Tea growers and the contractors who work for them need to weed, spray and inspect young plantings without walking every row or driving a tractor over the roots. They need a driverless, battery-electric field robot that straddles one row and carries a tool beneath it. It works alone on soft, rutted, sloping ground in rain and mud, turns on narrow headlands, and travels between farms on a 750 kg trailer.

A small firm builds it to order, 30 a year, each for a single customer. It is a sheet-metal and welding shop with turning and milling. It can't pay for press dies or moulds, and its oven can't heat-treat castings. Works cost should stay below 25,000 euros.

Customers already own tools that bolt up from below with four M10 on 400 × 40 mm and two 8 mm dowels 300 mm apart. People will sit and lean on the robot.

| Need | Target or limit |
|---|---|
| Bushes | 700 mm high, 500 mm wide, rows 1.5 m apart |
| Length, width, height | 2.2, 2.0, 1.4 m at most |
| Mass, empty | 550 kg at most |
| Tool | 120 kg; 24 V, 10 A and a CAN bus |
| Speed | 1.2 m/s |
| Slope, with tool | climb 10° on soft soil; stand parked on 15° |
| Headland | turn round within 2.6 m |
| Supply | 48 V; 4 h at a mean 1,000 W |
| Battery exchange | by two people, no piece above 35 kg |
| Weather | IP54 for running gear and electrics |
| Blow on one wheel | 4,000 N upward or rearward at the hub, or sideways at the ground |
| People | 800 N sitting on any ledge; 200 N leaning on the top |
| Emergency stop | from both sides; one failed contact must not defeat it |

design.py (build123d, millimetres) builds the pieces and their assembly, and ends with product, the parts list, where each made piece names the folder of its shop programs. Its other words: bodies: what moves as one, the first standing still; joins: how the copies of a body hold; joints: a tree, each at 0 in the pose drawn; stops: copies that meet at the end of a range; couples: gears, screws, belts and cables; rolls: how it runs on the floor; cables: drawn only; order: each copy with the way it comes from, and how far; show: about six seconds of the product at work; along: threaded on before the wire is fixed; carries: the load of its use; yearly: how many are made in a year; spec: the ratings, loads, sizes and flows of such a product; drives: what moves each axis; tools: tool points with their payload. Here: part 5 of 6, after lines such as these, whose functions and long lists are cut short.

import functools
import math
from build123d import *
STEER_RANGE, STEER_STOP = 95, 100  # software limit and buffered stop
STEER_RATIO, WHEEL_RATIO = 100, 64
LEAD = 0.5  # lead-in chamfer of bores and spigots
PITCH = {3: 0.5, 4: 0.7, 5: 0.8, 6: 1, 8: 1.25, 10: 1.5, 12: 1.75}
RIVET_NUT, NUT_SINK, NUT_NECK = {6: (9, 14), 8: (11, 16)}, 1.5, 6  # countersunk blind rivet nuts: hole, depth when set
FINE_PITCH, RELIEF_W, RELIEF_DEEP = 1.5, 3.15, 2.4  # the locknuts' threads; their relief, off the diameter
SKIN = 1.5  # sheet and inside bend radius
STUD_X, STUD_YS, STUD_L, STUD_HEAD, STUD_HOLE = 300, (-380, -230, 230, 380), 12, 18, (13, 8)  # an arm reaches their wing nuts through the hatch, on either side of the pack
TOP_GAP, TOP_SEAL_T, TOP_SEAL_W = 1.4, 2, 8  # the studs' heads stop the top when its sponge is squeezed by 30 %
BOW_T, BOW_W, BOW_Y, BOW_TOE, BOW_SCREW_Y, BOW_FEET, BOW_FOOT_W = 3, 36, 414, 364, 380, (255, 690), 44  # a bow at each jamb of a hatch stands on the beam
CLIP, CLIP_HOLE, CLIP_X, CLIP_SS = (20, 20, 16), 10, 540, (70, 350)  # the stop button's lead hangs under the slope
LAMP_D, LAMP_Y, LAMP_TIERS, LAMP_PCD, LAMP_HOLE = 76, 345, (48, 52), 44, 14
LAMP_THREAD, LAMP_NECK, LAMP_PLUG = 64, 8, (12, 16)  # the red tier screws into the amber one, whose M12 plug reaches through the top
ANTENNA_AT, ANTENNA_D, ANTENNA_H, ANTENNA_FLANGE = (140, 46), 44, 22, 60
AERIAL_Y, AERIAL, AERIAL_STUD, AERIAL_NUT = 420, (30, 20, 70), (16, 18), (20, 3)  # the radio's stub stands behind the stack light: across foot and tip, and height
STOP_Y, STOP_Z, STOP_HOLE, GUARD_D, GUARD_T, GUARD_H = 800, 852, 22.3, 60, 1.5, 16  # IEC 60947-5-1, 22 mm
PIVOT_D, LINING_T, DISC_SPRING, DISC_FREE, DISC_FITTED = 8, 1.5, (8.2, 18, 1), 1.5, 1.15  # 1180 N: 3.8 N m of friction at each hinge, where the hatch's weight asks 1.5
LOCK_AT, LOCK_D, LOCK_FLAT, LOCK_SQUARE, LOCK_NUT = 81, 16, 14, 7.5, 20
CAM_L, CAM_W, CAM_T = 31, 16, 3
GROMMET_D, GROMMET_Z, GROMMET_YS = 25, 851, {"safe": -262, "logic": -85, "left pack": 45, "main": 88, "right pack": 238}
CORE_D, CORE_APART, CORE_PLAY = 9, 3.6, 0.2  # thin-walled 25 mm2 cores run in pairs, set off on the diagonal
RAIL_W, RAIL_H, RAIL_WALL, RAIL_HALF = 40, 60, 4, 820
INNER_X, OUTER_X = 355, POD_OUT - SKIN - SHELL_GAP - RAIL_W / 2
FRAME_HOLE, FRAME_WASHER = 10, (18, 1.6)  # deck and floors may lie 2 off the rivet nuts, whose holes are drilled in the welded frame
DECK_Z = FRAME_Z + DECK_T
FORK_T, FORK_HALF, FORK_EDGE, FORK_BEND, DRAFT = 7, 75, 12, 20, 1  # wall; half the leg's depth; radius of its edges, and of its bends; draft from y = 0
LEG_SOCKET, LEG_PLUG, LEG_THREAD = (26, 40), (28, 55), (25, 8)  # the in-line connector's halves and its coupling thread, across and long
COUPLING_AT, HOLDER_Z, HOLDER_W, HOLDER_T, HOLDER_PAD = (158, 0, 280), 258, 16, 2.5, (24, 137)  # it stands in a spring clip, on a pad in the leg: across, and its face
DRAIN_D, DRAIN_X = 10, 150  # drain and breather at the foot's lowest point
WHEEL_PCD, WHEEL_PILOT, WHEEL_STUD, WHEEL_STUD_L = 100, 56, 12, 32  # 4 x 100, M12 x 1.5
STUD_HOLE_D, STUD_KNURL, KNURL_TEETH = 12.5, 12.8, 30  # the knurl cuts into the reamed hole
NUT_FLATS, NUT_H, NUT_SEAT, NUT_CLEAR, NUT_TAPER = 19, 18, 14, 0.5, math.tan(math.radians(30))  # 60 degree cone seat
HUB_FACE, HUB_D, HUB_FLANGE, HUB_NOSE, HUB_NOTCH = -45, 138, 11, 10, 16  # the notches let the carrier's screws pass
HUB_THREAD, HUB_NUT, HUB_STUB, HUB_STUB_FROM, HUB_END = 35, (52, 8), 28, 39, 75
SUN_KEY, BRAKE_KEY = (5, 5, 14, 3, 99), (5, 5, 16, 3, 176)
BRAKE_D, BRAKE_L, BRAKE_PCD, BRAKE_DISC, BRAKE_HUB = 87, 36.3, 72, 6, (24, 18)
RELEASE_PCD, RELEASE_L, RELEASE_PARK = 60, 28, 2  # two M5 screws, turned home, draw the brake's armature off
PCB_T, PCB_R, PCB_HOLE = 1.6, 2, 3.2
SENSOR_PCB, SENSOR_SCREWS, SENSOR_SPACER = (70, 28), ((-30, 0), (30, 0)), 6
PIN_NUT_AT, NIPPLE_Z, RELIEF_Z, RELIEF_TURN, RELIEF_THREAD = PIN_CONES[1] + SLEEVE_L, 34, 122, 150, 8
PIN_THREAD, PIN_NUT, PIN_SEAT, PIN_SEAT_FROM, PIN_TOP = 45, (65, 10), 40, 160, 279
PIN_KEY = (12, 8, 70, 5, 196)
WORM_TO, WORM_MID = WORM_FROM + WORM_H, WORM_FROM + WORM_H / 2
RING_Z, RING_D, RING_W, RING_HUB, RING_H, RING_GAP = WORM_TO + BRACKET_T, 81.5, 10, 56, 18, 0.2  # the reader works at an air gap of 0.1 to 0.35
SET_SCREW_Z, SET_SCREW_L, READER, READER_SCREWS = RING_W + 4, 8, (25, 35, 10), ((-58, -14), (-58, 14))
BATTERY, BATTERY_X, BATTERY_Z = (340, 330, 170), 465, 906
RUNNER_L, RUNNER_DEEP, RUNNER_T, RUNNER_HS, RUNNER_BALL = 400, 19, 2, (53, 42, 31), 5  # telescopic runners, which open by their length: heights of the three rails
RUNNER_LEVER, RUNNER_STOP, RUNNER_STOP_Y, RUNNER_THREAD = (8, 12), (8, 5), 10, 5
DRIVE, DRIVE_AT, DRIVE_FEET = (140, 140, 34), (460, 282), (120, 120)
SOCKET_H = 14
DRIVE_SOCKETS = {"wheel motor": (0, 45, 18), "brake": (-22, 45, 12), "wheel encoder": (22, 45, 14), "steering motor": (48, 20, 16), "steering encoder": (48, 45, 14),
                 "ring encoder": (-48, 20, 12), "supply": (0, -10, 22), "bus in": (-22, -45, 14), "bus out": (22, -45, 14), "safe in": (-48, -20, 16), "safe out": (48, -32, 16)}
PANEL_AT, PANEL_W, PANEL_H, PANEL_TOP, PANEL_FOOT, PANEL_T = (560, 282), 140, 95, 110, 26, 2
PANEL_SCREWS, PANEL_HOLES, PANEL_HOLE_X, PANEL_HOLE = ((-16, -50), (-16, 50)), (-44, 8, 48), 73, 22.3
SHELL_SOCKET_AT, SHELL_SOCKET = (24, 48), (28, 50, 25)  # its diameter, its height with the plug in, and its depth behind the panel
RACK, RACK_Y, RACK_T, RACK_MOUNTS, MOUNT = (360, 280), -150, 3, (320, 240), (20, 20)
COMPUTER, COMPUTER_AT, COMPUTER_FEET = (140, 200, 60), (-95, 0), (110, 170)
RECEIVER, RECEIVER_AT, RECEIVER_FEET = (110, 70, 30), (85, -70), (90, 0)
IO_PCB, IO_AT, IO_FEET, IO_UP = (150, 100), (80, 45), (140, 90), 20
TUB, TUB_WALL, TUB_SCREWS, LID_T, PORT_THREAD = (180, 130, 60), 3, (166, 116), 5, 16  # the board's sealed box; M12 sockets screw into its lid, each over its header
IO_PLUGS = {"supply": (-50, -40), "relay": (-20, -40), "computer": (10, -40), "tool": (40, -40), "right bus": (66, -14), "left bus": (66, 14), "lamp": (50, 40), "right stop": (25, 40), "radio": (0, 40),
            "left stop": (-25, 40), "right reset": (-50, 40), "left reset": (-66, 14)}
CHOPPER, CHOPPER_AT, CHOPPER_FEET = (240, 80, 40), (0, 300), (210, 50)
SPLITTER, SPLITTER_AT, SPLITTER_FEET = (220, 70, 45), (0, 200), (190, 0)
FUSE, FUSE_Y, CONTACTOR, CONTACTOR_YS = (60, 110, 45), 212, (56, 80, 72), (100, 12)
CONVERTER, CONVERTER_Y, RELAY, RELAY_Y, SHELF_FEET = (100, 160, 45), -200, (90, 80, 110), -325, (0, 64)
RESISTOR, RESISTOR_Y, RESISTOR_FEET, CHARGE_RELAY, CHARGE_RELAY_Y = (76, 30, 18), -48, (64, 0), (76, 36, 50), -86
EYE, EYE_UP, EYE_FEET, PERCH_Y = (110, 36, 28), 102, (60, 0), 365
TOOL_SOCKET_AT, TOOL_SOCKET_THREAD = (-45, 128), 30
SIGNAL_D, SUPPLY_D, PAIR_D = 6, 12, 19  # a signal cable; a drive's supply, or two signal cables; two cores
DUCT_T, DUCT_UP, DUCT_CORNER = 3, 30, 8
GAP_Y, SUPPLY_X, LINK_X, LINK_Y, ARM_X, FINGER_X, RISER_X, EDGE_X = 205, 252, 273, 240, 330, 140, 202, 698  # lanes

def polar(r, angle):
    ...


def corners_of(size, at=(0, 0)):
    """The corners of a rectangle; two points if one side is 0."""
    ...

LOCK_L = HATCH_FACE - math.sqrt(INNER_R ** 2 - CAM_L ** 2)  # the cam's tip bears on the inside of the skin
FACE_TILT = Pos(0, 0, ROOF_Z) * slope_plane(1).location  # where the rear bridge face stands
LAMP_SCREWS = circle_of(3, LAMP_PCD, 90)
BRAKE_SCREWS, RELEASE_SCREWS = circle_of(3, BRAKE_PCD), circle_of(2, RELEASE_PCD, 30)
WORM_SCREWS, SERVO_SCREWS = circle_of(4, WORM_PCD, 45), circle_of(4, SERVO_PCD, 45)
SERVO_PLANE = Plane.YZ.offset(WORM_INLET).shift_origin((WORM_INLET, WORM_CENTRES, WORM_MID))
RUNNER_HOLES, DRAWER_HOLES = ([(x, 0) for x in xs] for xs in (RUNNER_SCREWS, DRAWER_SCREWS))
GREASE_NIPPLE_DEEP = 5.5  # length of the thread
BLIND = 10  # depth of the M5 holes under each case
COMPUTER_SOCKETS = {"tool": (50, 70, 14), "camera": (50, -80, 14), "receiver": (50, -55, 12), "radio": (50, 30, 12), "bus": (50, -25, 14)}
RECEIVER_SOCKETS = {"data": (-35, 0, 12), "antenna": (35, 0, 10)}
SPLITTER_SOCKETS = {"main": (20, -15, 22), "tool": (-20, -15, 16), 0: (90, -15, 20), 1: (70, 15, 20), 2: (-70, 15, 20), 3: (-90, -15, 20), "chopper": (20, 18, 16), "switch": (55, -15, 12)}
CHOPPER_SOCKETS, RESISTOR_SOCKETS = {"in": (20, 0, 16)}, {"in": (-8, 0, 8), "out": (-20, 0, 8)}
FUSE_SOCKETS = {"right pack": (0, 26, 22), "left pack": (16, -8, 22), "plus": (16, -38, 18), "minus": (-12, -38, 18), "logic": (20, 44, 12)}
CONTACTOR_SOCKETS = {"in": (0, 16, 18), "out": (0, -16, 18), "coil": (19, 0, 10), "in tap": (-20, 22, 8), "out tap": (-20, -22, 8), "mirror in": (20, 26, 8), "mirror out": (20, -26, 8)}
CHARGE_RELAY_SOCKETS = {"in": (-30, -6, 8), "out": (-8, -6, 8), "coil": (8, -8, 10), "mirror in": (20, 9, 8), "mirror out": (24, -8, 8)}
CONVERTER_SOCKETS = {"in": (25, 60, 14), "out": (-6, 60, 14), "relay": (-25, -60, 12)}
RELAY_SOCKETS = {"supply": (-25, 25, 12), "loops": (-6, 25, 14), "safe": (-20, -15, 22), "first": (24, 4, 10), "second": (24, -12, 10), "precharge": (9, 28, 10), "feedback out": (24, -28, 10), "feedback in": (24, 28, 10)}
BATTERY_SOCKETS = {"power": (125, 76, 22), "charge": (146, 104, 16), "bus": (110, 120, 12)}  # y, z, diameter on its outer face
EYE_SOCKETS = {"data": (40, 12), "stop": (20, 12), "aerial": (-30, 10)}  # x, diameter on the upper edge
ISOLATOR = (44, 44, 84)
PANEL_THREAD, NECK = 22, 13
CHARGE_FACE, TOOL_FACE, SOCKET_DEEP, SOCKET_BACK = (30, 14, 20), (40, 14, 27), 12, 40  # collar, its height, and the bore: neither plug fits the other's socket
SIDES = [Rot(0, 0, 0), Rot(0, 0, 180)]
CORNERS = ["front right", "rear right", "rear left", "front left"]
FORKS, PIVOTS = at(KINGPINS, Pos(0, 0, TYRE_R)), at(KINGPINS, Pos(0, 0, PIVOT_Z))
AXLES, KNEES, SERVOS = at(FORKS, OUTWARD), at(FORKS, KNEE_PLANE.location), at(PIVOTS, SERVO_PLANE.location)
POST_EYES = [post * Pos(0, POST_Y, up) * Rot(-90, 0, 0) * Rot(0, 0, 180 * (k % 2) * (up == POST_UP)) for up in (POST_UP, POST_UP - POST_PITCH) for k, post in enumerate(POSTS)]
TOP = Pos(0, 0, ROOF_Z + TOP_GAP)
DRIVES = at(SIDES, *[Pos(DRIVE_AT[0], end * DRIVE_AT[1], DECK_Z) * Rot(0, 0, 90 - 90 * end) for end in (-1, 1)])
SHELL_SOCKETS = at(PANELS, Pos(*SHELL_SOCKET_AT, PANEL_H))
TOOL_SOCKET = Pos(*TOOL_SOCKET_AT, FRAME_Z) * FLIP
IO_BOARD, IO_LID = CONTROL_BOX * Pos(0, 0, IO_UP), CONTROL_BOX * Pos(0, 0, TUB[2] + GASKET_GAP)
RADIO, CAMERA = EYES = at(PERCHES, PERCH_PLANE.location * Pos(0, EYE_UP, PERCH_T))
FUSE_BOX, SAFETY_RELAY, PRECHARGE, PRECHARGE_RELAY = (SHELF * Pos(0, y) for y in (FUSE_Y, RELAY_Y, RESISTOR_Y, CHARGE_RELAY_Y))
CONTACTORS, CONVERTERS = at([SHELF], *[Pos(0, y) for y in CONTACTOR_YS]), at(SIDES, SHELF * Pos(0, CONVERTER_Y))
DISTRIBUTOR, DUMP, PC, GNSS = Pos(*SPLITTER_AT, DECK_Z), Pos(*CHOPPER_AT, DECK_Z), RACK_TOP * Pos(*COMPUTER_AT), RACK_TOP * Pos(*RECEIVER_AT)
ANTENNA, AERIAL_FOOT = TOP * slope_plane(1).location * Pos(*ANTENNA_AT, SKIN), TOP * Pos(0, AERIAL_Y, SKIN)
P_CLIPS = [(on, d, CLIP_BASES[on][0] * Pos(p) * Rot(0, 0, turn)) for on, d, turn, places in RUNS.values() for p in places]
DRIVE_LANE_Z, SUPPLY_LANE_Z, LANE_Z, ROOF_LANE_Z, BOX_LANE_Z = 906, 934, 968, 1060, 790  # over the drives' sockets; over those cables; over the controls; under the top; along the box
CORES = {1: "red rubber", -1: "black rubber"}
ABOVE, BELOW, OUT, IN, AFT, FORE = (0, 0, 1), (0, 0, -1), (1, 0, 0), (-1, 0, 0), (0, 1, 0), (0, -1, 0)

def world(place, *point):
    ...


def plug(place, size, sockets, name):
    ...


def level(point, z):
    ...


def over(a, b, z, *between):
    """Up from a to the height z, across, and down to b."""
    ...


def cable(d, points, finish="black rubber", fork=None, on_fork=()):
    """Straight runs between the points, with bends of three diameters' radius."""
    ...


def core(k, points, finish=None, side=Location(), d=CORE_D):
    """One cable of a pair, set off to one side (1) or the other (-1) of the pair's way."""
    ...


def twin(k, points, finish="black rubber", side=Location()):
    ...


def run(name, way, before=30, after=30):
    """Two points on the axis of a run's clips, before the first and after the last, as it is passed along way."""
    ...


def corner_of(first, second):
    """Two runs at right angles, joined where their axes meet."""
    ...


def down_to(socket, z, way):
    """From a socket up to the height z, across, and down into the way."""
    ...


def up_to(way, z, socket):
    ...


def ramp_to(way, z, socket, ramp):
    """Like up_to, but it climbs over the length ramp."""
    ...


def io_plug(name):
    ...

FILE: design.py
def side_cables(k):
    side, hand = SIDES[k], ("right", "left")[k]
    first, second = (functools.partial(plug, drive, DRIVE, DRIVE_SOCKETS) for drive in DRIVES[2 * k:2 * k + 2])
    pack = {name: (BATTERY_X + BATTERY[0] / 2 + SOCKET_H, y, BATTERY_Z + z) for name, (y, z, _) in BATTERY_SOCKETS.items()}
    x, y, top = PANEL_AT[0] + PANEL_HOLE_X, [PANEL_AT[1] + y for y in PANEL_HOLES], DECK_Z + PANEL_H
    here = lambda *points: [world(side, *p) for p in points]
    outward, inward, aft, fore = here(OUT, IN, AFT, FORE)
    yield from (core(pole, here(pack["power"], (696, *pack["power"][1:]), (696, y[0], pack["power"][2]), (696, y[0], top - 40), (x + ISOLATOR[0] / 2, y[0], top - 40)), side=side) for pole in CORES)
    yield cable(7, here(pack["charge"], (680, *pack["charge"][1:]), (680, GAP_Y, pack["charge"][2]), (680, y[1], top + 10), (680, y[1], top - 66), (x, y[1], top - 66), (x, y[1], top - SOCKET_BACK)), "red rubber")  # 2 x 2.5 mm2 and the pilot

    # The bus runs from the control box through both drives to the pack; the safe cable goes with it from drive to drive
    feed = run(("bus", k), outward, 38, 135)
    if hand == "left":
        across = run("left bus", IN, after=37)
        feed = [*across, across[-1] + Vector(0, 100), level(across[-1] + Vector(0, 150), feed[0].Z), *feed]
    yield cable(SIGNAL_D, up_to(down_to(io_plug(f"{hand} bus"), LANE_Z + 26 * k, feed), DRIVE_LANE_Z, first("bus in")), "purple rubber")
    link = corner_of(corner_of(run(("link out", k), inward, 20), run(("link", k), aft)), run(("link in", k), outward, after=20))
    for seat, name, finish in ((1, "bus", "purple rubber"), (-1, "safe", "yellow rubber")):
        yield twin(seat, ramp_to(ramp_to(link[::-1], DRIVE_LANE_Z, first(f"{name} out"), 28)[::-1], DRIVE_LANE_Z + 14 * (seat > 0), second(f"{name} in"), 28), finish, side)
    on_panel = run(("pack bus", k), outward, after=26)
    yield cable(SIGNAL_D, [second("bus out"), level(second("bus out"), on_panel[0].Z), *on_panel, level(on_panel[1], pack["bus"][2]), *here((669, GAP_Y, pack["bus"][2]), (669, *pack["bus"][1:]), pack["bus"])], "purple rubber")

    # Stop and reset buttons
    foot, crease = (world(FACE_TILT, CLIP_X, s, -SKIN - CLIP_HOLE) for s in (CLIP_SS[1] + 35, CLIP_SS[0] - 25))
    plug_top, back = (world(SHELL_SOCKETS[k], 0, 0, z) for z in (SHELL_SOCKET[1], -SHELL_SOCKET[2]))
    yield cable(SIGNAL_D, [*here((702, STOP_Y + 19, STOP_Z), (702, 842, STOP_Z), (702, 842, 955), (CLIP_X, 842, 955), foot, crease, (CLIP_X, BOW_Y + 20, ROOF_LANE_Z)), level(plug_top, ROOF_LANE_Z - 30), plug_top], "yellow rubber")
    way = corner_of(run(("panel", k), fore, 50), run(("panel gap", k), inward, after=118))
    if hand == "right":
        on_tray = run("right panel", FORE, 80)
        way += [level(on_tray[0] + Vector(0, 45), way[-1].Z), *on_tray]
    else:
        on_rack = run("rack", OUT, 72)
        way += [run("left panel", AFT)[1], on_rack[0] - Vector(0, 45), *on_rack]
    yield twin(1, up_to([back, *way], LANE_Z + 10 * k, io_plug(f"{hand} stop")), "yellow rubber", side)
    yield twin(-1, up_to([*here((x, y[2], top - 40), (x, y[2], way[0].Z)), *way], LANE_Z, io_plug(f"{hand} reset")), side=side)


def through_flank(side, inlet, socket):
    """From a socket in a side box, under the brackets' arms and out through a grommet, to the inside of the pod."""
    s, y = (side.inverse() * Pos(socket)).position, GROMMET_YS[inlet]
    climb = [(s.X, s.Y, BOX_LANE_Z if abs(s.Y - y) > 100 else s.Z + 34), (s.X, y, BOX_LANE_Z)] * (abs(s.Y - y) > 1)
    return [socket, *[world(side, *p) for p in (*climb, (s.X, y, GROMMET_Z), (OUTER_X - RAIL_W / 2, y, GROMMET_Z))]]


def power_cables():
    right, left = SIDES
    fuse, relay = functools.partial(plug, FUSE_BOX, FUSE, FUSE_SOCKETS), functools.partial(plug, SAFETY_RELAY, RELAY, RELAY_SOCKETS)
    first, second = (functools.partial(plug, place, CONTACTOR, CONTACTOR_SOCKETS) for place in CONTACTORS)
    logic, tool = (functools.partial(plug, place, CONVERTER, CONVERTER_SOCKETS) for place in CONVERTERS)
    resistor, precharge = functools.partial(plug, PRECHARGE, RESISTOR, RESISTOR_SOCKETS), functools.partial(plug, PRECHARGE_RELAY, CHARGE_RELAY, CHARGE_RELAY_SOCKETS)
    splitter, drives = functools.partial(plug, DISTRIBUTOR, SPLITTER, SPLITTER_SOCKETS), [functools.partial(plug, place, DRIVE, DRIVE_SOCKETS) for place in DRIVES]
    isolator = (PANEL_AT[0] + PANEL_HOLE_X + ISOLATOR[0] / 2, GROMMET_YS["right pack"], GROMMET_Z)
    across = corner_of(run("left pack", IN, 15), run("left isolator", FORE))
    for pole, source in ((-1, fuse("minus")), (1, second("out"))):
        yield core(pole, [*through_flank(right, "right pack", fuse("right pack"))[:-1], isolator])
        yield core(pole, [*through_flank(right, "left pack", fuse("left pack")), *across, world(left, EDGE_X, *isolator[1:]), world(left, *isolator)])
        yield core(pole, up_to(through_flank(right, "main", source) + run("main", IN, 15, 65), SUPPLY_LANE_Z, splitter("main")))
    yield cable(CORE_D, over(fuse("plus"), first("in"), 748), CORES[1])
    yield cable(CORE_D, over(first("out"), second("in"), 748), CORES[1])
    yield cable(8, over(splitter("chopper"), plug(DUMP, CHOPPER, CHOPPER_SOCKETS, "in"), SUPPLY_LANE_Z - 10), "red rubber")

    # Precharge across the second contactor; the feedback loop through the three mirror contacts; the coils, and the logic's supply
    for a, b, z in ((second("in tap"), precharge("in"), 750), (precharge("out"), resistor("in"), 715), (resistor("out"), second("out tap"), 735)):
        yield cable(4, over(a, b, z), CORES[1])
    for a, b, z in ((first("mirror out"), second("mirror in"), 736), (second("mirror out"), precharge("mirror in"), 736), (precharge("mirror out"), relay("feedback in"), 774)):
        yield cable(5, over(a, b, z), "yellow rubber")
    on_shelf = run("shelf", AFT)[0]
    for (a, b, finish), (dx, dz) in zip(((logic("in"), fuse("logic"), "red rubber"), (relay("second"), second("coil"), "black rubber"), (relay("feedback out"), first("mirror in"), "yellow rubber"),
                                         (relay("first"), first("coil"), "black rubber")), corners_of((5, 5))):
        yield cable(5, up_to(down_to(a, a.Z + 18, [Vector(on_shelf.X + dx, p.Y, on_shelf.Z + dz) for p in (a, b)]), b.Z + 18, b), finish)
    yield cable(5, over(relay("precharge"), precharge("coil"), 774))
    yield cable(5, over(logic("relay"), relay("supply"), 774))

    # These four have several cores each
    for seat, source, name, finish in ((1, logic("out"), "supply", "red rubber"), (-1, relay("loops"), "relay", "yellow rubber")):
        yield core(seat, up_to(through_flank(right, "logic", source) + run("logic", IN, 15, 52), LANE_Z + 16, io_plug(name)), finish)
    for seat, name, end, z in ((1, "in", splitter("tool"), SUPPLY_LANE_Z), (-1, "out", world(TOOL_SOCKET, 0, 0, -SOCKET_BACK), DRIVE_LANE_Z)):
        yield core(seat, up_to(through_flank(left, "logic", tool(name)) + run("tool", OUT, 15, 50), z, end), "red rubber", left)

    safe = through_flank(right, "safe", relay("safe"))
    yield cable(SIGNAL_D, ramp_to(safe, DRIVE_LANE_Z, drives[0]("safe in"), 120), "yellow rubber")
    yield cable(SIGNAL_D, up_to(down_to(drives[1]("safe out"), SUPPLY_LANE_Z, run("safe", IN, 55, 40)), SUPPLY_LANE_Z, drives[2]("safe in")), "yellow rubber")


def control_cables():
    computer, receiver = functools.partial(plug, PC, COMPUTER, COMPUTER_SOCKETS), functools.partial(plug, GNSS, RECEIVER, RECEIVER_SOCKETS)

    def from_eye(place, name, rise=32):
        return [world(place, EYE_SOCKETS[name][0], EYE[1] / 2 + SOCKET_H + lead, EYE[2] / 2) for lead in (0, rise)]

    yield from (cable(4, [world(IO_LID, *point, LID_T - 9), world(IO_BOARD, *point, PCB_T)]) for point in IO_PLUGS.values())
    yield cable(SIGNAL_D, up_to(down_to(io_plug("tool"), LANE_Z + 36, run("tool switch", AFT)), SUPPLY_LANE_Z - 16, plug(DISTRIBUTOR, SPLITTER, SPLITTER_SOCKETS, "switch")))
    yield cable(SIGNAL_D, over(computer("tool"), world(TOOL_SOCKET, 4, 7, -SOCKET_BACK), LANE_Z - 16), "purple rubber")
    yield cable(SIGNAL_D, over(io_plug("computer"), computer("bus"), LANE_Z - 5, (60, -175)), "purple rubber")
    yield cable(5, over(computer("receiver"), receiver("data"), LANE_Z - 18))
    camera = from_eye(CAMERA, "data")
    yield cable(5, [*camera, level(computer("camera"), LANE_Z), computer("camera")])
    way = run("radio", FORE)
    for seat, name, end, z, finish in ((-1, "data", computer("radio"), LANE_Z, "black rubber"), (1, "stop", io_plug("radio"), LANE_Z + 20, "yellow rubber")):
        start = from_eye(RADIO, name, 40 - 8 * seat)
        yield twin(seat, up_to([*start, level(way[0], start[1].Z), *way], z, end), finish)
    way = run("roof", FORE)
    lamp, antenna = ([world(place, 0, 0, -depth - lead) for lead in (0, 32)] for place, depth in ((TOP * Pos(0, LAMP_Y, SKIN), LAMP_PLUG[1]), (ANTENNA, ANTENNA_H)))
    for seat, start, end, z in ((-1, lamp, io_plug("lamp"), LANE_Z + 12), (1, antenna, receiver("antenna"), LANE_Z + 34)):
        yield twin(seat, up_to([*start, level(way[0], start[1].Z), *way], z, end))
    aerial, radio = world(AERIAL_FOOT, 0, 0, -AERIAL_STUD[1]), from_eye(RADIO, "aerial")
    bight = Vector(radio[1].X + 70, AERIAL_Y - 30)
    yield cable(5, [*radio, level(bight, radio[1].Z), level(bight, aerial.Z - 30), level(aerial, aerial.Z - 30), aerial])


# ================================================================ product
GREEN, GREY, ZINC = "#12a84e paint", "#cfd0d4 paint", "zinc steel"
MILD, SHEET, STRONG, ALLOY, LIGHT, SOFT_LIGHT = "mild steel S235", "steel DC01", "structural steel S355", "alloy steel 42CrMo4", "aluminium 6061-T6", "aluminium 5052-H32"
MADE = {(STRONG, GREY): ["Bridge beam", "Inner rail", "Outer rail", "Corner tie", "Corner plate", "Box stub", "Tool boss", "Tow eye"], ("aluminium A356", GREEN): ["Fork"],
        (SHEET, GREEN): ["Roof stringer", "Sill", "Box tray"], (MILD, GREEN): ["Pod skin", "Pod end", "Mirrored pod end", "Box cover", "Shell tab", "Hinge lug", "Roof bow", "Mirrored roof bow", "Box bracket"],
        (MILD, "#a9abb0 paint"): ["Cheek", "Bridge face", "Chin plate"], (MILD, "#e2e2e8 paint"): ["Bridge top", "Top rib"], (SOFT_LIGHT, "#e2e2e8 paint"): ["Hatch", "Hinge arm"],
        (STRONG, ZINC): ["Kingpin housing", "Stop arm", "Crown ring"], (MILD, ZINC): ["Torque bracket", "Lock cam", "Box cleat", "Service panel", "Sensor bracket", "Cable post"],
        (ALLOY, "blackened steel"): ["Kingpin"], (ALLOY, ZINC): ["Hub axle"], ("steel C45", "blackened steel"): ["End shield"], ("stainless steel 304", "stainless steel"): ["Rotor shaft", "Seal sleeve", "Seal cover"],
        (LIGHT, "anodised aluminium"): ["Hub carrier", "Motor housing"], (SOFT_LIGHT, "anodised aluminium"): ["Foot cover", "Knee cover", "Deck", "Computer tray", "Battery slide", "Battery drawer", "Cable tray", "Control box lid"],
        (SOFT_LIGHT, "black anodised aluminium"): ["Pod floor", "Mirrored pod floor"], ("rubber EPDM", "black rubber"): ["Foot gasket", "Knee gasket", "Control box gasket"],
        ("acrylic", "#77736a plastic"): ["Window"], ("FR4", "green plastic"): ["Encoder board", "Interface board"]}
# Every screw is set with medium-strength thread locker, which also seals the through holes under the fork's covers, and the metal faces between kingpin and crown
# and between carrier and drum get flange sealant; neither is listed as a join
STANDARD = {"ISO4762 M3x10": ["Reader screw"], "ISO4762 M4x45": ["Brake screw"], "ISO4762 M5x16": ["Steering motor screw"], "ISO4762 M6x8": ["Hinge stop screw"],
            "ISO4762 M6x140": ["Tie bolt"], "ISO4762 M8x12": ["Bracket screw"], "ISO4762 M8x16": ["Reducer screw"], "ISO4762 M8x25": ["Hinge screw"], "ISO4762 M8x30": ["Carrier screw"], "ISO4762 M10x20": ["Housing screw"],
            "ISO4762 M10x45": ["Buffer screw"], "ISO4762 M12x35": ["Fork bolt"], "ISO4026 M4x8": ["Ring set screw"], "ISO4032 M8": ["Hinge jam nut"],
            "ISO7380 M3x12": ["Encoder screw"], "ISO7380 M4x8": ["Cleat screw"], "ISO7380 M4x10": ["Stack light screw"], "ISO7380 M4x12": ["Foot cover screw", "Knee cover screw"], "ISO7380 M4x16": ["Lid screw"], "ISO7380 M5x8": ["Cam screw", "Runner screw", "P-clip screw"],
            "ISO7380 M5x10": ["Shelf screw", "Deck unit screw", "Tray screw", "Tray unit screw", "Sensor screw", "Cable tray screw"], "ISO7380 M6x10": ["Box cover screw", "Panel screw"], "ISO7380 M6x12": ["Slide screw"],
            "ISO7380 M6x16": ["Sensor bracket screw", "Post screw"], "ISO7380 M3x8": ["Seal cover screw", "Board screw"], "ISO7380 M5x20": ["Connector clip screw"], "RIVET 4x3": ["Face rivet"], "CLINCH M4": ["Cleat nut"], "CLINCH M5": ["Runner nut", "P-clip nut"], "CLINCH M6": ["Clinch nut"],
            "DIN315 M6": ["Top nut"], "ISO2338 4x10": ["Clocking pin"], "BEARING 6903": ["Rotor bearing inner ring", "Rotor bearing outer ring"]}
SCREW_FINISH = {"ISO4762": {"finish": ZINC}, "ISO4026": {"finish": ZINC}, "ISO4032": {"finish": ZINC}, "DIN315 ": {"finish": ZINC}, "ISO7380": {"finish": "stainless steel"}}


def threads(d, points, start, end, male=False, pitch=None, plane=Plane.XY):
    return [{"male": male, "d": d, "pitch": pitch or PITCH[d], "from": list(plane.from_local_coords((*p, start))), "to": list(plane.from_local_coords((*p, end)))} for p in points]


def unit(sold_as, parts):
    """The parts of one bought unit: name, then material, finish, grams and threads."""
    return {name: {"bought": sold_as, "material": part[0], "finish": part[1], "grams": part[2], **({"threads": part[3]} if len(part) > 3 else {})} for name, part in parts.items()}


def box_unit(name, sold_as, grams, feet, finish="black anodised aluminium"):
    return unit(sold_as, {name: (LIGHT, finish, grams, threads(5, corners_of(feet), 0, BLIND))})


AXIS, RACE, KEY_STEEL = [(0, 0)], ("bearing steel 100Cr6", "ground steel"), ("steel C45", "bright steel")
NECK_THREAD, RING_THREAD = threads(PANEL_THREAD, AXIS, -NECK, -LEAD, True, 1.5), threads(PANEL_THREAD, AXIS, -6, 0, pitch=1.5)
CLIP_NAMES = {SIGNAL_D: "Small P-clip", SUPPLY_D: "Medium P-clip", PAIR_D: "Large P-clip"}
BOUGHT = [
    unit("taper roller bearing 32010 X, 50 x 80 x 20", {"Kingpin bearing cup": (*RACE, 115), "Kingpin bearing cone": (*RACE, 255)}),
    unit("taper roller bearing 32008 X, 40 x 68 x 19", {"Hub bearing cup": (*RACE, 90), "Hub bearing cone": (*RACE, 180)}),
    unit("rotary shaft seal 60 x 80 x 8, type A, nbr", {"Kingpin seal": ("rubber NBR", "black rubber", 39)}),
    unit("cassette hub seal 50 x 68 x 10, nbr, three lips on its own stainless sleeve", {"Hub seal": ("rubber NBR", "black rubber", 27), "Hub seal sleeve": ("stainless steel 304", "stainless steel", 21)}),
    unit("grease nipple M6, DIN 71412 A, straight", {"Grease nipple": (ZINC, ZINC, 3.1, threads(6, AXIS, -GREASE_NIPPLE_DEEP, 0, True))}),
    unit("grease relief valve M6, 0.3 bar", {"Grease relief valve": (MILD, ZINC, 2.5, threads(6, AXIS, -GREASE_NIPPLE_DEEP, 0, True))}),
    unit("V-ring V-60A, nbr", {"V-ring": ("rubber NBR", "black rubber", 6)}),
    unit("self-locking slotted shaft nut M45x1.5", {"Kingpin locknut": (*KEY_STEEL, 115, threads(PIN_THREAD, AXIS, 0, PIN_NUT[1], pitch=FINE_PITCH))}),
    unit("self-locking slotted shaft nut M35x1.5", {"Hub locknut": (*KEY_STEEL, 65, threads(HUB_THREAD, AXIS, 0, HUB_NUT[1], pitch=FINE_PITCH))}),
    *[unit("round-ended key {} x {} x {} to DIN 6885 A".format(*key), {name: (*KEY_STEEL, grams)}) for name, key, grams in (("Kingpin key", PIN_KEY, 51), ("Sun key", SUN_KEY, 2.5), ("Brake key", BRAKE_KEY, 3))],
    unit("steel buffer sleeve with polyurethane jacket, 22 x 10.4 x 35", {"Stop buffer": (MILD, "dark grey plastic", 50)}),
    unit("hollow-shaft worm reducer, 63 centres, 100:1, bore 40, 110 N m rated, 275 N m momentary, with torque limiter set to 220 N m",
         {"Worm reducer case": ("aluminium A380", "#5a6f8c paint", 3000, threads(8, WORM_SCREWS, WORM_TO, WORM_TO - 16) + threads(5, SERVO_SCREWS, 0, -12, plane=SERVO_PLANE)),
          "Worm wheel": ("phosphor bronze", "bronze", 1250), "Limiter hub": (*KEY_STEEL, 1050), "Limiter spring": ("spring steel", "blackened steel", 55), "Worm": ("case-hardening steel 16MnCr5", "ground steel", 500)}),
    unit("servo motor 60 mm, 48 V 600 W, 1.91 N m, 3000 rpm, with encoder, IP65", {"Steering motor": (LIGHT, "black anodised aluminium", 1300), "Steering motor shaft": (*KEY_STEEL, 480)}),
    unit("absolute magnetic angle encoder, 18 bit, 5 V, IP67: 81.5 ring on a 40 set-screw hub, and its reader", {"Angle encoder reader": ("zinc", "zinc", 32), "Angle encoder ring": (MILD, "blackened steel", 384, [t for plane in (Plane.YZ, Plane.XZ) for t in threads(4, [(0, SET_SCREW_Z)], RING_HUB / 2, PIN_SEAT / 2, plane=plane)])}),
    unit("ribbed insert for 80 x 60 x 4 tube", {"Beam plug": ("LDPE", "black plastic", 19)}),
    unit("ribbed insert for 60 x 40 x 4 tube", {"Rail plug": ("LDPE", "black plastic", 10)}),
    unit("push-in cap with a drain hole for a 112 bore, EPDM", {"Crown plug": ("rubber EPDM", "black rubber", 35)}),
    unit("flush porous drain and breather plug M10, stainless, IP66", {"Drain plug": ("stainless steel 304", "stainless steel", 3, threads(DRAIN_D, AXIS, 0, 1 - FORK_T, True))}),
    unit("keyed in-line hybrid servo connector M25x1.5, 3 x 40 A (60 A peak) and 14 signal contacts in a screened insert, IP67",
         {"Leg socket": ("zinc", "nickel", 70, threads(LEG_THREAD[0], AXIS, 0, -LEG_THREAD[1], True, FINE_PITCH)), "Leg plug": ("zinc", "nickel", 110, threads(LEG_THREAD[0], AXIS, 0, -LEG_THREAD[1] - 1, pitch=FINE_PITCH))}),
    unit("nylon spring pipe clip 28 mm with an M5 insert", {"Connector clip": ("PA6", "black plastic", 7, threads(5, AXIS, HOLDER_PAD[1] - COUPLING_AT[0], -LEG_PLUG[0] / 2, plane=Plane.YZ))}),
    unit("slit sealing bung for a 25 mm bore, cables of 8, 5 and 5 mm", {"Port bung": ("rubber EPDM", "black rubber", 7)}),
    unit(f"knurled wheel stud M12x1.5 x 32, knurl {STUD_KNURL} for a {STUD_HOLE_D} hole, class 10.9", {"Wheel stud": ("bolt steel 23MnB4", ZINC, 36, threads(WHEEL_STUD, AXIS, -HUB_FLANGE, -WHEEL_STUD_L, True, 1.5))}),
    unit("wheel nut M12x1.5, 60 degree cone seat", {"Wheel nut": ("bolt steel 23MnB4", ZINC, 26, threads(WHEEL_STUD, AXIS, 0, NUT_H, pitch=1.5))}),
    unit("pressed steel wheel 4.5J x 13, 4 x 100, ET45, with valve", {"Rim": (MILD, "#b9bcc4 paint", 7000)}),
    unit("tubeless all-terrain tyre 165/75 R13", {"Tyre": ("rubber NR", "#3b3836 rubber", 7000)}),
    unit("two-stage planetary reducer 112, 64:1, hollow output with JIS D 2001 spline 28 x 26 x 1, 200 N m rated, 360 N m peak, 600 N m in an emergency stop",
         {"Planetary reducer case": (ALLOY, "blackened steel", 2300), "Planet carrier": (ALLOY, "ground steel", 1400), "Sun shaft": (ALLOY, "ground steel", 100)}),
    unit("frameless torque motor 85 x 23, bore 51, 2.4 N m, wound for 48 V 750 W at 3000 rpm, class F, with thermistor", {"Wheel motor stator": ("electrical steel M270-35A", "steel", 291), "Wheel motor windings": ("copper", "copper", 170), "Wheel motor rotor": (MILD, "nickel", 191)}),
    unit("spring-applied brake 4 N m, 24 V, bore 14, 87 x 36.3, with two release screws",
         {"Brake body": (MILD, ZINC, 900, threads(3, [(y, x) for x, y in SENSOR_SCREWS], BRAKE_L, BRAKE_L - 8) + threads(5, RELEASE_SCREWS, BRAKE_DISC + 10, BRAKE_DISC)), "Brake disc": (LIGHT, "black plastic", 80),
          "Brake release screw": ("bolt steel 23MnB4", "red paint", 5, threads(5, AXIS, -RELEASE_L / 2, -RELEASE_L, True))}),

    unit("sensor disc magnet 6 x 2.5, N42SH, magnetised across its diameter", {"Encoder magnet": ("neodymium magnet", "nickel", 0.5)}),
    unit("aluminium spacer 6 x 3.2 x 6", {"Encoder spacer": (LIGHT, "aluminium", 0.3)}),
    unit("projection weld screw M6 x 12 with an 18 mm flat head, unplated", {"Top stud": (MILD, "steel", 5, threads(6, AXIS, TOP_GAP, STUD_L, True))}),
    unit("large washer ISO7093 M8", {"Hinge washer": (MILD, ZINC, 6.2)}),
    unit("large washer 8.4 x 24 x 2, stainless", {"Shell washer": ("stainless steel 304", "stainless steel", 6.2)}),
    unit("aluminium spacer 36 x 8.4 x 8", {"Box shim": (LIGHT, "aluminium", 21)}),
    *[unit(f"serrated flange bolt M{d} x {length}, class 8.8, zinc plated, DIN 6921", {name: ("bolt steel 23MnB4", ZINC, grams, threads(d, AXIS, 0, -length, True))})
      for name, d, length, grams in (("Shell screw", 6, 20, 7.5), ("Battery screw", 6, 25, 8.5), ("Box bolt", 8, 30, 20))],
    *[unit(f"hexagon bolt M6 x {length} with a captive 18 mm washer, class 8.8, zinc plated, ISO 10644 L", {name: ("bolt steel 23MnB4", ZINC, grams, threads(6, AXIS, 0, FRAME_WASHER[1] - length, True))})
      for name, length, grams in (("Deck screw", 20, 9), ("Floor screw", 20, 9), ("Sill screw", 16, 8.3))],
    unit("hexagon standoff M5 x 30, 10 across flats, tapped through", {"Tray standoff": (LIGHT, "aluminium", 5.5, threads(5, AXIS, 0, DUCT_UP))}),
    *[unit(f"cushioned cable clamp {d} x 12, steel with EPDM lining, M5, DIN 3016", {name: (MILD, "black rubber", grams)}) for (d, name), grams in zip(CLIP_NAMES.items(), (5, 7, 10))],
    unit("heavy-duty ball-bearing drawer slide 53 x 400, full extension to an end stop, locking shut and open, 120 kg a pair",
         {"Runner fixed rail": (MILD, ZINC, 480), "Runner middle rail": (MILD, ZINC, 500), "Runner drawer rail": (MILD, ZINC, 270, threads(5, DRAWER_HOLES, RUNNER_DEEP, RUNNER_DEEP - RUNNER_THREAD))}),
    *[unit(f"blind rivet nut M{d}, countersunk head, sheet 3.5-6, steel", {name: (MILD, ZINC, grams, threads(d, AXIS, -NUT_NECK, -RIVET_NUT[d][1]))}) for name, d, grams in (("Frame nut", 6, 4), ("Box nut", 8, 6))],
    *[unit("slotted spring pin ISO 8752 8 x 20, heavy duty", {name: ("spring steel", "blackened steel", 4.5)}) for name in ("Kingpin dowel", "Reducer dowel")],
    unit("press-in sealing cap DIN 443 for an 8 mm hole, stainless", {"Cup plug": ("stainless steel 304", "stainless steel", 0.3)}),
    unit("slit ribbed push-in bush for a 25 mm hole, bore 20", {"Cable bush": ("LDPE", "black plastic", 2)}),
    unit("acrylic bonding tape 9 x 1.1, double-sided", {"Window tape": ("acrylic", "dark grey plastic", 6)}),
    unit("self-adhesive EPDM sponge tape 8 x 2", {"Top seal": ("foam", "black rubber", 9)}),
    unit("self-adhesive EPDM sponge strip 5 x 5", {"Box seal": ("foam", "black rubber", 4)}),
    unit("self-adhesive cable clip 20 x 20 for a 6 mm cable", {"Cable clip": ("PA6", "black plastic", 2)}),
    unit("LED stack light 76 mm, amber and red, 24 V 3 W, with M12 plug, IP65", {"Stack light amber tier": ("PC", "#f2c21a plastic", 110, threads(4, LAMP_SCREWS, 0, BLIND) + threads(LAMP_THREAD, AXIS, LAMP_TIERS[0], LAMP_TIERS[0] - LAMP_NECK - 2, pitch=2)),
                                                            "Stack light red tier": ("PC", "#e8302a plastic", 90, threads(LAMP_THREAD, AXIS, 0, -LAMP_NECK, True, 2))}),
    unit("flush GNSS antenna, dual band, 60 mm, IP67", {"Satellite antenna": ("ASA", "#e2e2e8 plastic", 70)}),
    unit("through-hole stub aerial 868 to 928 MHz, 30 x 70, with seal and M16x1 nut, IP67",
         {"Radio aerial": ("ASA", "#e2e2e8 plastic", 60, threads(AERIAL_STUD[0], AXIS, 0, -AERIAL_STUD[1], True, 1)), "Aerial nut": ("brass C360", "nickel", 4, threads(AERIAL_STUD[0], AXIS, 0, AERIAL_NUT[1], pitch=1))}),
    unit("yellow guard ring 60 mm for a 22 mm stop button", {"Stop button guard": ("PA6", "#f5a81c plastic", 9)}),
    unit("latching mushroom stop button for a 22 mm hole, 40 mm head, 2 NC contacts, IP65", {"Stop button body": ("PA6", "#f5a81c plastic", 14, NECK_THREAD), "Stop button head": ("PA6", "red plastic", 14),
                                                                         "Stop button nut": ("PA6", "grey plastic", 4, RING_THREAD), "Stop button contacts": ("PA6", "grey plastic", 28)}),
    unit("self-adhesive hollow D seal 11 x 6, EPDM sponge", {"Hatch seal": ("foam", "black rubber", 35)}),
    unit("phenolic friction washer 8.4 x 24 x 1.5", {"Friction washer": ("bakelite", "#4a3b30 plastic", 1)}),
    unit(f"disc spring 18 x 8.2 x 1, stainless, {DISC_FREE} high when free, 1180 N", {"Disc spring": ("spring steel", "stainless steel", 1.6)}),
    unit("quarter-turn cam lock 16 mm with a locking wing knob, keyed alike", {"Hatch lock housing": ("zinc", "chrome", 14, threads(LOCK_D, AXIS, 0, 0.2 - LOCK_L, True, 1)), "Hatch lock insert": ("zinc", "black paint", 45, threads(5, AXIS, 0.2 - LOCK_L - CAM_T, 6 - LOCK_L))}),
    unit("hex lock nut M16x1", {"Hatch lock nut": ("brass C360", "nickel", 4, threads(LOCK_D, AXIS, 0, 3, pitch=1))}),
    unit("slit sealing grommet for a 25 mm hole, two 9 mm cables, 2 mm panel", {"Grommet": ("rubber EPDM", "black rubber", 3.5)}),
    unit("blind grommet for a 25 mm hole, 2 mm panel", {"Blind grommet": ("rubber EPDM", "black rubber", 4)}),
    unit("slit sealing grommet for a 25 mm hole, one 6 mm cable, 2 mm panel", {"Single grommet": ("rubber EPDM", "black rubber", 4)}),
    unit("slit gripping grommet for a 25 mm hole, cables of 8, 5 and 5 mm, 4 mm panel", {"Post grommet": ("rubber EPDM", "black rubber", 4.5)}),
    box_unit("Main fuse box", "sealed fuse box 58 V: 150 A main, 10 A logic", 450, SHELF_FEET, "black plastic"),
    box_unit("Contactor", "sealed DC contactor 200 A, 24 V coil, with mirror contact", 450, SHELF_FEET, "black plastic"),
    box_unit("Converter", "sealed DC-DC converter 48 V to 24 V, 300 W", 950, SHELF_FEET, "anodised aluminium"),
    box_unit("Safety relay", "two-channel safety relay 24 V with monitored reset and feedback loop, seven safety contacts of 6 A, one closing after 1 s, and a 5 A fuse, in a sealed case", 550, SHELF_FEET, "yellow plastic"),
    box_unit("Servo drive", "sealed two-channel servo drive 48 V, 2 x 60 A peak, CAN, RS-422 serial encoder and thermistor inputs, brake output with its own supply, two-channel safe torque off", 900, DRIVE_FEET),
    box_unit("Power distributor", "sealed bus bar box 58 V with fuses, 4 x 60 A, 40 A and 10 A, the last behind a 24 V relay", 900, SPLITTER_FEET, "black plastic"),
    box_unit("Precharge resistor", "aluminium-clad resistor 22 ohm 100 W, IP65", 110, RESISTOR_FEET, "anodised aluminium"),
    box_unit("Precharge relay", "sealed DC relay 60 V 10 A, 24 V coil, with mirror contact", 120, RESISTOR_FEET, "black plastic"),
    box_unit("Brake chopper", "sealed brake chopper 57 V with its 1.5 ohm resistor, 2 kW for 30 s, 400 W on a metal plate, with thermal cut-out", 1500, CHOPPER_FEET, "anodised aluminium"),
    unit("die-cast enclosure base 180 x 130 x 60", {"Control box": ("aluminium A380", "grey paint", 700, threads(5, corners_of(IO_FEET), 0, BLIND) + threads(3, corners_of(IO_FEET), IO_UP, IO_UP - 8) + threads(4, corners_of(TUB_SCREWS), TUB[2], TUB[2] - 12))}),
    *[unit(f"sealed panel socket M12 {coding}, front mount M16x1.5, with leads", {f"{use} socket": ("brass C360", "nickel", 25, threads(PORT_THREAD, AXIS, 0, -9, True, FINE_PITCH))})
      for use, coding in (("Supply", "T, 4 pins, 12 A"), ("Relay", "A, 8 pins, 2 A"), ("Bus", "A, 5 pins, 4 A"), ("Stop", "B, 5 pins, 4 A"), ("Reset", "D, 4 pins, 4 A"), ("Output", "L, 4 pins, 16 A"))],
    box_unit("Computer", "fanless sealed vehicle computer 24 V 45 W", 2200, COMPUTER_FEET),
    box_unit("Navigation receiver", "RTK GNSS receiver with inertial unit, 5 V, IP65", 300, RECEIVER_FEET, "blue anodised aluminium"),
    box_unit("Radio", "remote control radio with two stop contacts and an aerial socket, 5 V, IP65", 180, EYE_FEET, "dark grey plastic"),
    box_unit("Camera", "stereo colour camera, USB 5 V, IP65", 160, EYE_FEET),
    unit("LiFePO4 drawer battery pack 48 V 50 Ah for parallel use, IP65: BMS protection, thermistor, contactor with precharge, 100 A fuse, and a switched charge port with 20 A fuse", {"Battery": (MILD, "#2c4f8f paint", 27500)}),
    unit("battery isolator switch 100 A, 2-pole, 22 mm, IP54 with its contacts sealed", {"Isolator collar": ("PA6", "black plastic", 20, NECK_THREAD), "Isolator knob": ("PA6", "red plastic", 15), "Isolator contacts": ("PA6", "grey plastic", 220)}),
    unit("keyed charge socket 22 mm, 60 V 25 A, two poles and pilot, IP67, with cap", {"Power socket": ("PA6", "black plastic", 30, NECK_THREAD), "Power socket cap": ("rubber EPDM", "black rubber", 5)}),
    unit("keyed seven-pole socket 30 mm, 24 V 16 A, IP67, with nut and cap", {"Tool socket": ("PA6", "blue plastic", 50, threads(TOOL_SOCKET_THREAD, AXIS, -NECK, -LEAD, True, FINE_PITCH)),
         "Tool socket nut": ("PA6", "grey plastic", 5, threads(TOOL_SOCKET_THREAD, AXIS, -6, 0, pitch=FINE_PITCH)), "Tool socket cap": ("rubber EPDM", "black rubber", 9)}),
    unit("keyed circular panel socket 22 mm with its plug, 4 contacts of 5 A, IP67", {"Shell socket": ("PA6", "green plastic", 45, NECK_THREAD)}),
    unit("push button 22 mm, blue, 1 NO, IP54 with its contact sealed", {"Reset button body": ("PA6", "black plastic", 25, NECK_THREAD), "Reset button cap": ("PA6", "blue plastic", 3)}),
    unit("ring nut M22x1.5", {"Panel nut": ("PA6", "grey plastic", 4, RING_THREAD)}),
    unit("rubber buffer 20 x 20, two M5 female threads", {"Rubber mount": ("rubber NR", "black rubber", 14, threads(5, AXIS, 0, 8) + threads(5, AXIS, MOUNT[1], MOUNT[1] - 8))}),
]


def of(k, name, count=1):
    """The copies of a piece in the k-th corner or side, where each has count of them."""
    return [f"{name}-{k * count + i + 1}" for i in range(count)]


def each(k, *names):
    return [copy for name in names for copy in (of(k, *name) if isinstance(name, tuple) else of(k, name))]


def put(names, way, travel, frame=Location()):
    return {"put": [names] if isinstance(names, str) else names, "from": [round(v, 4) for v in world(frame, *way) - world(frame, 0, 0, 0)], "travel": travel}


def bent(names, frame, *path):
    return {"put": names, "path": [list(world(frame, *p) - frame.position) for p in path]}


def group(name, first, *steps):
    return {"group": name, "steps": [{"put": first}, *steps]}


bodies, joints, couples, drives, stops, joins = {"body": []}, [], [], [], [], []
deck_nuts, tab_nuts = of(1, "Clinch nut", 4), of(2, "Clinch nut", 4)  # the first four are in the boxes
slide_nuts, toe_nuts, sill_nuts = ([of(first + k, "Clinch nut", 4) for k in range(count)] for first, count in ((3, 4), (7, 2), (9, 2)))


def join(kind, first, *others):
    joins.extend([first, other, kind] for other in others)


def joint(name, kind, on, place, moves, way=ABOVE, **words):
    bodies[name] = moves
    joints.append({"name": name, "type": kind, "on": on, "moves": name, "at": list(place.position), "axis": [round(v, 6) for v in world(place, *way) - place.position], **words})


def clipping(base, sheet, only=slice(None)):
    """Joins the nuts of the P-clips on a base to its sheet; gives the steps that fit nuts, clips and screws."""
    chosen = [k for k, (on, *_) in enumerate(P_CLIPS) if on == base][only]
    sizes = [d for _, d, _ in P_CLIPS]
    nuts, screws = ([f"P-clip {piece}-{k + 1}" for k in chosen] for piece in ("nut", "screw"))
    join("press", sheet, *nuts)
    return put(nuts, BELOW, 10), put([f"{CLIP_NAMES[sizes[k]]}-{sizes[:k + 1].count(sizes[k])}" for k in chosen], ABOVE, 20), put(screws, ABOVE, 20)


def corner(k):
    """Joints, drives and joins of one corner; gives the steps that fit its steering, and those that hang its fork and wheel."""
    name, one = CORNERS[k], lambda piece: f"{piece}-{k + 1}"
    fork, wheel, worm, rotor = (f"{name} {part}" for part in ("fork", "wheel", "worm", "rotor"))
    pin_seals, pin_cups, pin_cones, hub_cups, hub_cones, inner, outer = (of(k, piece, 2) for piece in ("Kingpin seal", "Kingpin bearing cup", "Kingpin bearing cone", "Hub bearing cup", "Hub bearing cone", "Rotor bearing inner ring", "Rotor bearing outer ring"))
    joint(fork, "hinge", "body", PIVOTS[k], [*pin_cones, *hub_cups, *outer, *each(
        k, "Kingpin", "Cable bush", "V-ring", "Seal sleeve", "Kingpin dowel", "Kingpin locknut", "Kingpin key", "Stop arm", "Worm wheel", "Limiter hub", "Limiter spring", "Angle encoder ring", ("Ring set screw", 2), "Fork", "Crown ring", "Port bung", "Leg socket", "Leg plug", "Connector clip", "Connector clip screw", "Drain plug",
        ("Fork bolt", 6), "Crown plug", "Foot gasket", "Foot cover", "Knee gasket", "Knee cover", ("Foot cover screw", 4), ("Knee cover screw", 4), "Hub carrier", ("Carrier screw", 6), "Hub seal", "Planetary reducer case", "Motor housing",
        "Wheel motor stator", "Wheel motor windings", "End shield", ("Tie bolt", 6), ("Reducer dowel", 2), ("Cup plug", 2), ("Clocking pin", 2), "Brake body", ("Brake release screw", 2), ("Brake screw", 3), ("Encoder spacer", 2), "Encoder board", ("Encoder screw", 2))], range=[-STEER_RANGE, STEER_RANGE])
    joint(worm, "hinge", "body", SERVOS[k], each(k, "Worm", "Steering motor shaft"))
    rolling = ABOVE if k < 2 else BELOW
    joint(wheel, "hinge", fork, AXLES[k], hub_cones + each(k, "Hub axle", ("Wheel stud", 4), "Hub locknut", "Hub seal sleeve", "Planet carrier", "Rim", "Tyre", ("Wheel nut", 4)), rolling)
    joint(rotor, "hinge", fork, AXLES[k], inner + each(k, "Rotor shaft", "Wheel motor rotor", "Sun shaft", "Sun key", "Brake key", "Brake disc", "Encoder magnet"), rolling)
    couples.extend([{"follows": worm, "drive": fork, "ratio": STEER_RATIO, "between": each(k, "Worm", "Worm wheel"), "unit": True},
                    {"follows": rotor, "drive": wheel, "ratio": WHEEL_RATIO, "between": each(k, "Sun shaft", "Planet carrier"), "unit": True}])
    drives.extend([{"joint": fork, "by": each(k, "Steering motor", "Steering motor shaft"), "rated": 85, "peak": 190, "speed": 60},  # 1.91 N m x 100 x 0.5 gives 95, and the worm locks itself; a standing tyre asks 73
                   {"joint": wheel, "by": each(k, "Wheel motor stator", "Wheel motor rotor"), "rated": 135, "peak": 300, "speed": 281, "brake": True}])  # 2.4 N m x 64 x 0.9; 1.4 m/s; loaded, soft soil and 1 m/s2 ask 89

    for tie in of(k, "Corner tie", 2):  # MAG fillets
        join("weld", tie, *each(k // 2, "Inner rail", "Outer rail"), one("Corner plate"))
    join("weld", one("Shell tab"), one("Cheek"))
    join("press", one("Kingpin housing"), *pin_cups, *pin_seals)
    join("press", one("Kingpin"), *pin_cones, *each(k, "Cable bush", "V-ring", "Seal sleeve", "Kingpin dowel", "Kingpin key"))
    join("press", one("Hub carrier"), *hub_cups, *each(k, "Hub seal", ("Reducer dowel", 2), ("Cup plug", 2)))
    join("press", one("Planetary reducer case"), *of(k, "Reducer dowel", 2))
    join("press", one("Hub axle"), *hub_cones, *each(k, ("Wheel stud", 4), "Hub seal sleeve"))
    join("press", one("Rotor shaft"), *inner, *each(k, "Sun key", "Brake key"))
    join("press", one("Rim"), one("Tyre"))  # the air seats its beads
    join("press", one("Fork"), *each(k, "Crown plug", "Port bung"))
    join("clamp", one("Connector clip"), one("Leg plug"))
    join("press", one("Shell tab"), tab_nuts[k])
    join("press", one("Battery slide"), *slide_nuts[k], *of(k, "Runner nut", 3))
    post_grommets = [one("Post grommet"), *of(4 + k, "Post grommet")]
    join("snap", one("Cable post"), *post_grommets)
    join("glue", one("Rotor shaft"), *each(k, "Wheel motor rotor", "Encoder magnet"))
    join("press", one("Motor housing"), *of(k, "Clocking pin", 2))
    join("glue", one("Motor housing"), one("Wheel motor stator"))  # filled epoxy for 155 C, cured at 120 C with the stator on its shoulder and centred by a mandrel in the bearing's seat
    join("glue", one("Motor housing"), outer[0])  # retaining compound
    join("glue", one("End shield"), outer[1])

    up, axial = functools.partial(put, frame=PIVOTS[k]), functools.partial(put, frame=AXLES[k])
    steering = [
        group(f"{name} kingpin", each(k, "Kingpin"), up(one("Kingpin dowel"), BELOW, 20), up(one("V-ring"), ABOVE, 280)),
        group(f"{name} pivot", each(k, "Kingpin housing"), up([pin_cups[0], pin_cones[0]], BELOW, 40), up(pin_seals[0], BELOW, 15), up(one("Seal cover"), BELOW, 10), up(of(k, "Seal cover screw", 4), BELOW, 15), up(f"@{name} kingpin", BELOW, 280),
              up([pin_cups[1], pin_cones[1]], ABOVE, 170), up(one("Seal sleeve"), ABOVE, 150), up(pin_seals[1], ABOVE, 150), up(one("Kingpin locknut"), ABOVE, 140), up(one("Kingpin key"), AFT, 15),
              up(one("Grease nipple"), IN, 15), up(one("Grease relief valve"), (*polar(1, RELIEF_TURN), 0), 15)),
        up(f"@{name} pivot", BELOW, 230), up(of(k, "Housing screw", 6), ABOVE, 30), up(one("Stop arm"), ABOVE, 130), up(of(k, "Stop buffer", 2), ABOVE, 40), up(of(k, "Buffer screw", 2), ABOVE, 55),
        group(f"{name} steering drive", each(k, "Worm reducer case", "Worm wheel", "Limiter hub", "Limiter spring", "Worm"), up(each(k, "Steering motor", "Steering motor shaft"), OUT, 40), up(of(k, "Steering motor screw", 4), OUT, 125)),
        up(f"@{name} steering drive", ABOVE, 115), up(one("Torque bracket"), ABOVE, 150), up(each(k, ("Reducer screw", 4), ("Bracket screw", 2)), ABOVE, 25),
        up(each(k, "Angle encoder ring", "Angle encoder reader"), ABOVE, 30), up(of(k, "Reader screw", 2), ABOVE, 20), *[up(screw, way, 15) for screw, way in zip(of(k, "Ring set screw", 2), (OUT, FORE))],
        up(one("Cable post"), ABOVE, 20), up(of(k, "Post screw", 2), ABOVE, 20)]
    hanging = [
        group(f"{name} hub", each(k, "Hub axle"), axial(of(k, "Wheel stud", 4), ABOVE, 50)),
        group(f"{name} rotor shaft", each(k, "Rotor shaft"), axial(one("Wheel motor rotor"), ABOVE, 90), axial(one("Encoder magnet"), ABOVE, 10)),
        group(f"{name} end shield", each(k, "End shield"), axial([inner[1], outer[1]], BELOW, 15)),
        group(f"{name} motor", each(k, "Motor housing"), axial(each(k, "Wheel motor stator", "Wheel motor windings"), ABOVE, 45), axial([inner[0], outer[0]], ABOVE, 55), axial(f"@{name} rotor shaft", ABOVE, 80),
              *[axial(pin, way, 15) for pin, way in zip(of(k, "Clocking pin", 2), (BELOW, ABOVE))], axial(f"@{name} end shield", ABOVE, 55), axial(each(k, "Sun key", "Brake key"), OUT, 15)),
        group(f"{name} wheel drive", each(k, "Hub carrier"), axial(of(k, "Cup plug", 2), BELOW, 10), axial([hub_cups[0], hub_cones[0]], BELOW, 35), axial(each(k, "Hub seal", "Hub seal sleeve"), BELOW, 15), axial(f"@{name} hub", BELOW, 115), axial([hub_cups[1], hub_cones[1]], ABOVE, 70),
              axial(one("Hub locknut"), ABOVE, 50), axial(of(k, "Reducer dowel", 2), ABOVE, 20),
              axial(each(k, "Planetary reducer case", "Planet carrier", "Sun shaft"), ABOVE, 45), axial(f"@{name} motor", ABOVE, 30), axial(of(k, "Tie bolt", 6), ABOVE, 145),
              axial(each(k, "Brake body", "Brake disc", ("Brake release screw", 2)), ABOVE, 45), axial(of(k, "Brake screw", 3), ABOVE, 50), axial(of(k, "Encoder spacer", 2), ABOVE, 10), axial(one("Encoder board"), ABOVE, 10), axial(of(k, "Encoder screw", 2), ABOVE, 15)),
        group(f"{name} leg", each(k, "Fork"), up(one("Drain plug"), BELOW, 15), bent(each(k, "Connector clip"), PIVOTS[k], (16, 0, 0), (0, 0, 160)), up(one("Connector clip screw"), IN, 25),
              axial(f"@{name} wheel drive", BELOW, 185), axial(of(k, "Carrier screw", 6), BELOW, 110)),
        up(f"@{name} leg", BELOW, 30), up(one("Crown ring"), BELOW, 80), up(of(k, "Fork bolt", 6), BELOW, 110),
        bent(each(k, "Port bung"), PIVOTS[k], (-30, 0, 0), (0, 0, -60)),  # the harness is first fed in at the knee, through the port and up the kingpin
        group(f"{name} connector", each(k, "Leg socket"), up(one("Leg plug"), BELOW, 20)), bent([f"@{name} connector"], PIVOTS[k], (0, 0, 45), (10, 0, 0), (0, 0, 100), (35, 0, 0), (0, (-100, 100)[k % 2], 0), (0, 0, -200), (300, 0, 0)),
        up(one("Cable bush"), ABOVE, 15), put(post_grommets, ABOVE, 15, POST_EYES[k]), up(one("Crown plug"), BELOW, 20),
        axial(one("Foot gasket"), ABOVE, 10), axial(one("Foot cover"), ABOVE, 10), axial(of(k, "Foot cover screw", 4), ABOVE, 15),
        put(one("Knee gasket"), ABOVE, 10, KNEES[k]), put(one("Knee cover"), ABOVE, 10, KNEES[k]), put(of(k, "Knee cover screw", 4), ABOVE, 15, KNEES[k]),
        group(f"{name} tyre and rim", each(k, "Rim"), axial(one("Tyre"), BELOW, 170)), axial(f"@{name} tyre and rim", BELOW, 170), axial(of(k, "Wheel nut", 4), BELOW, 40)]  # the beads are levered over the flange
    return steering, hanging
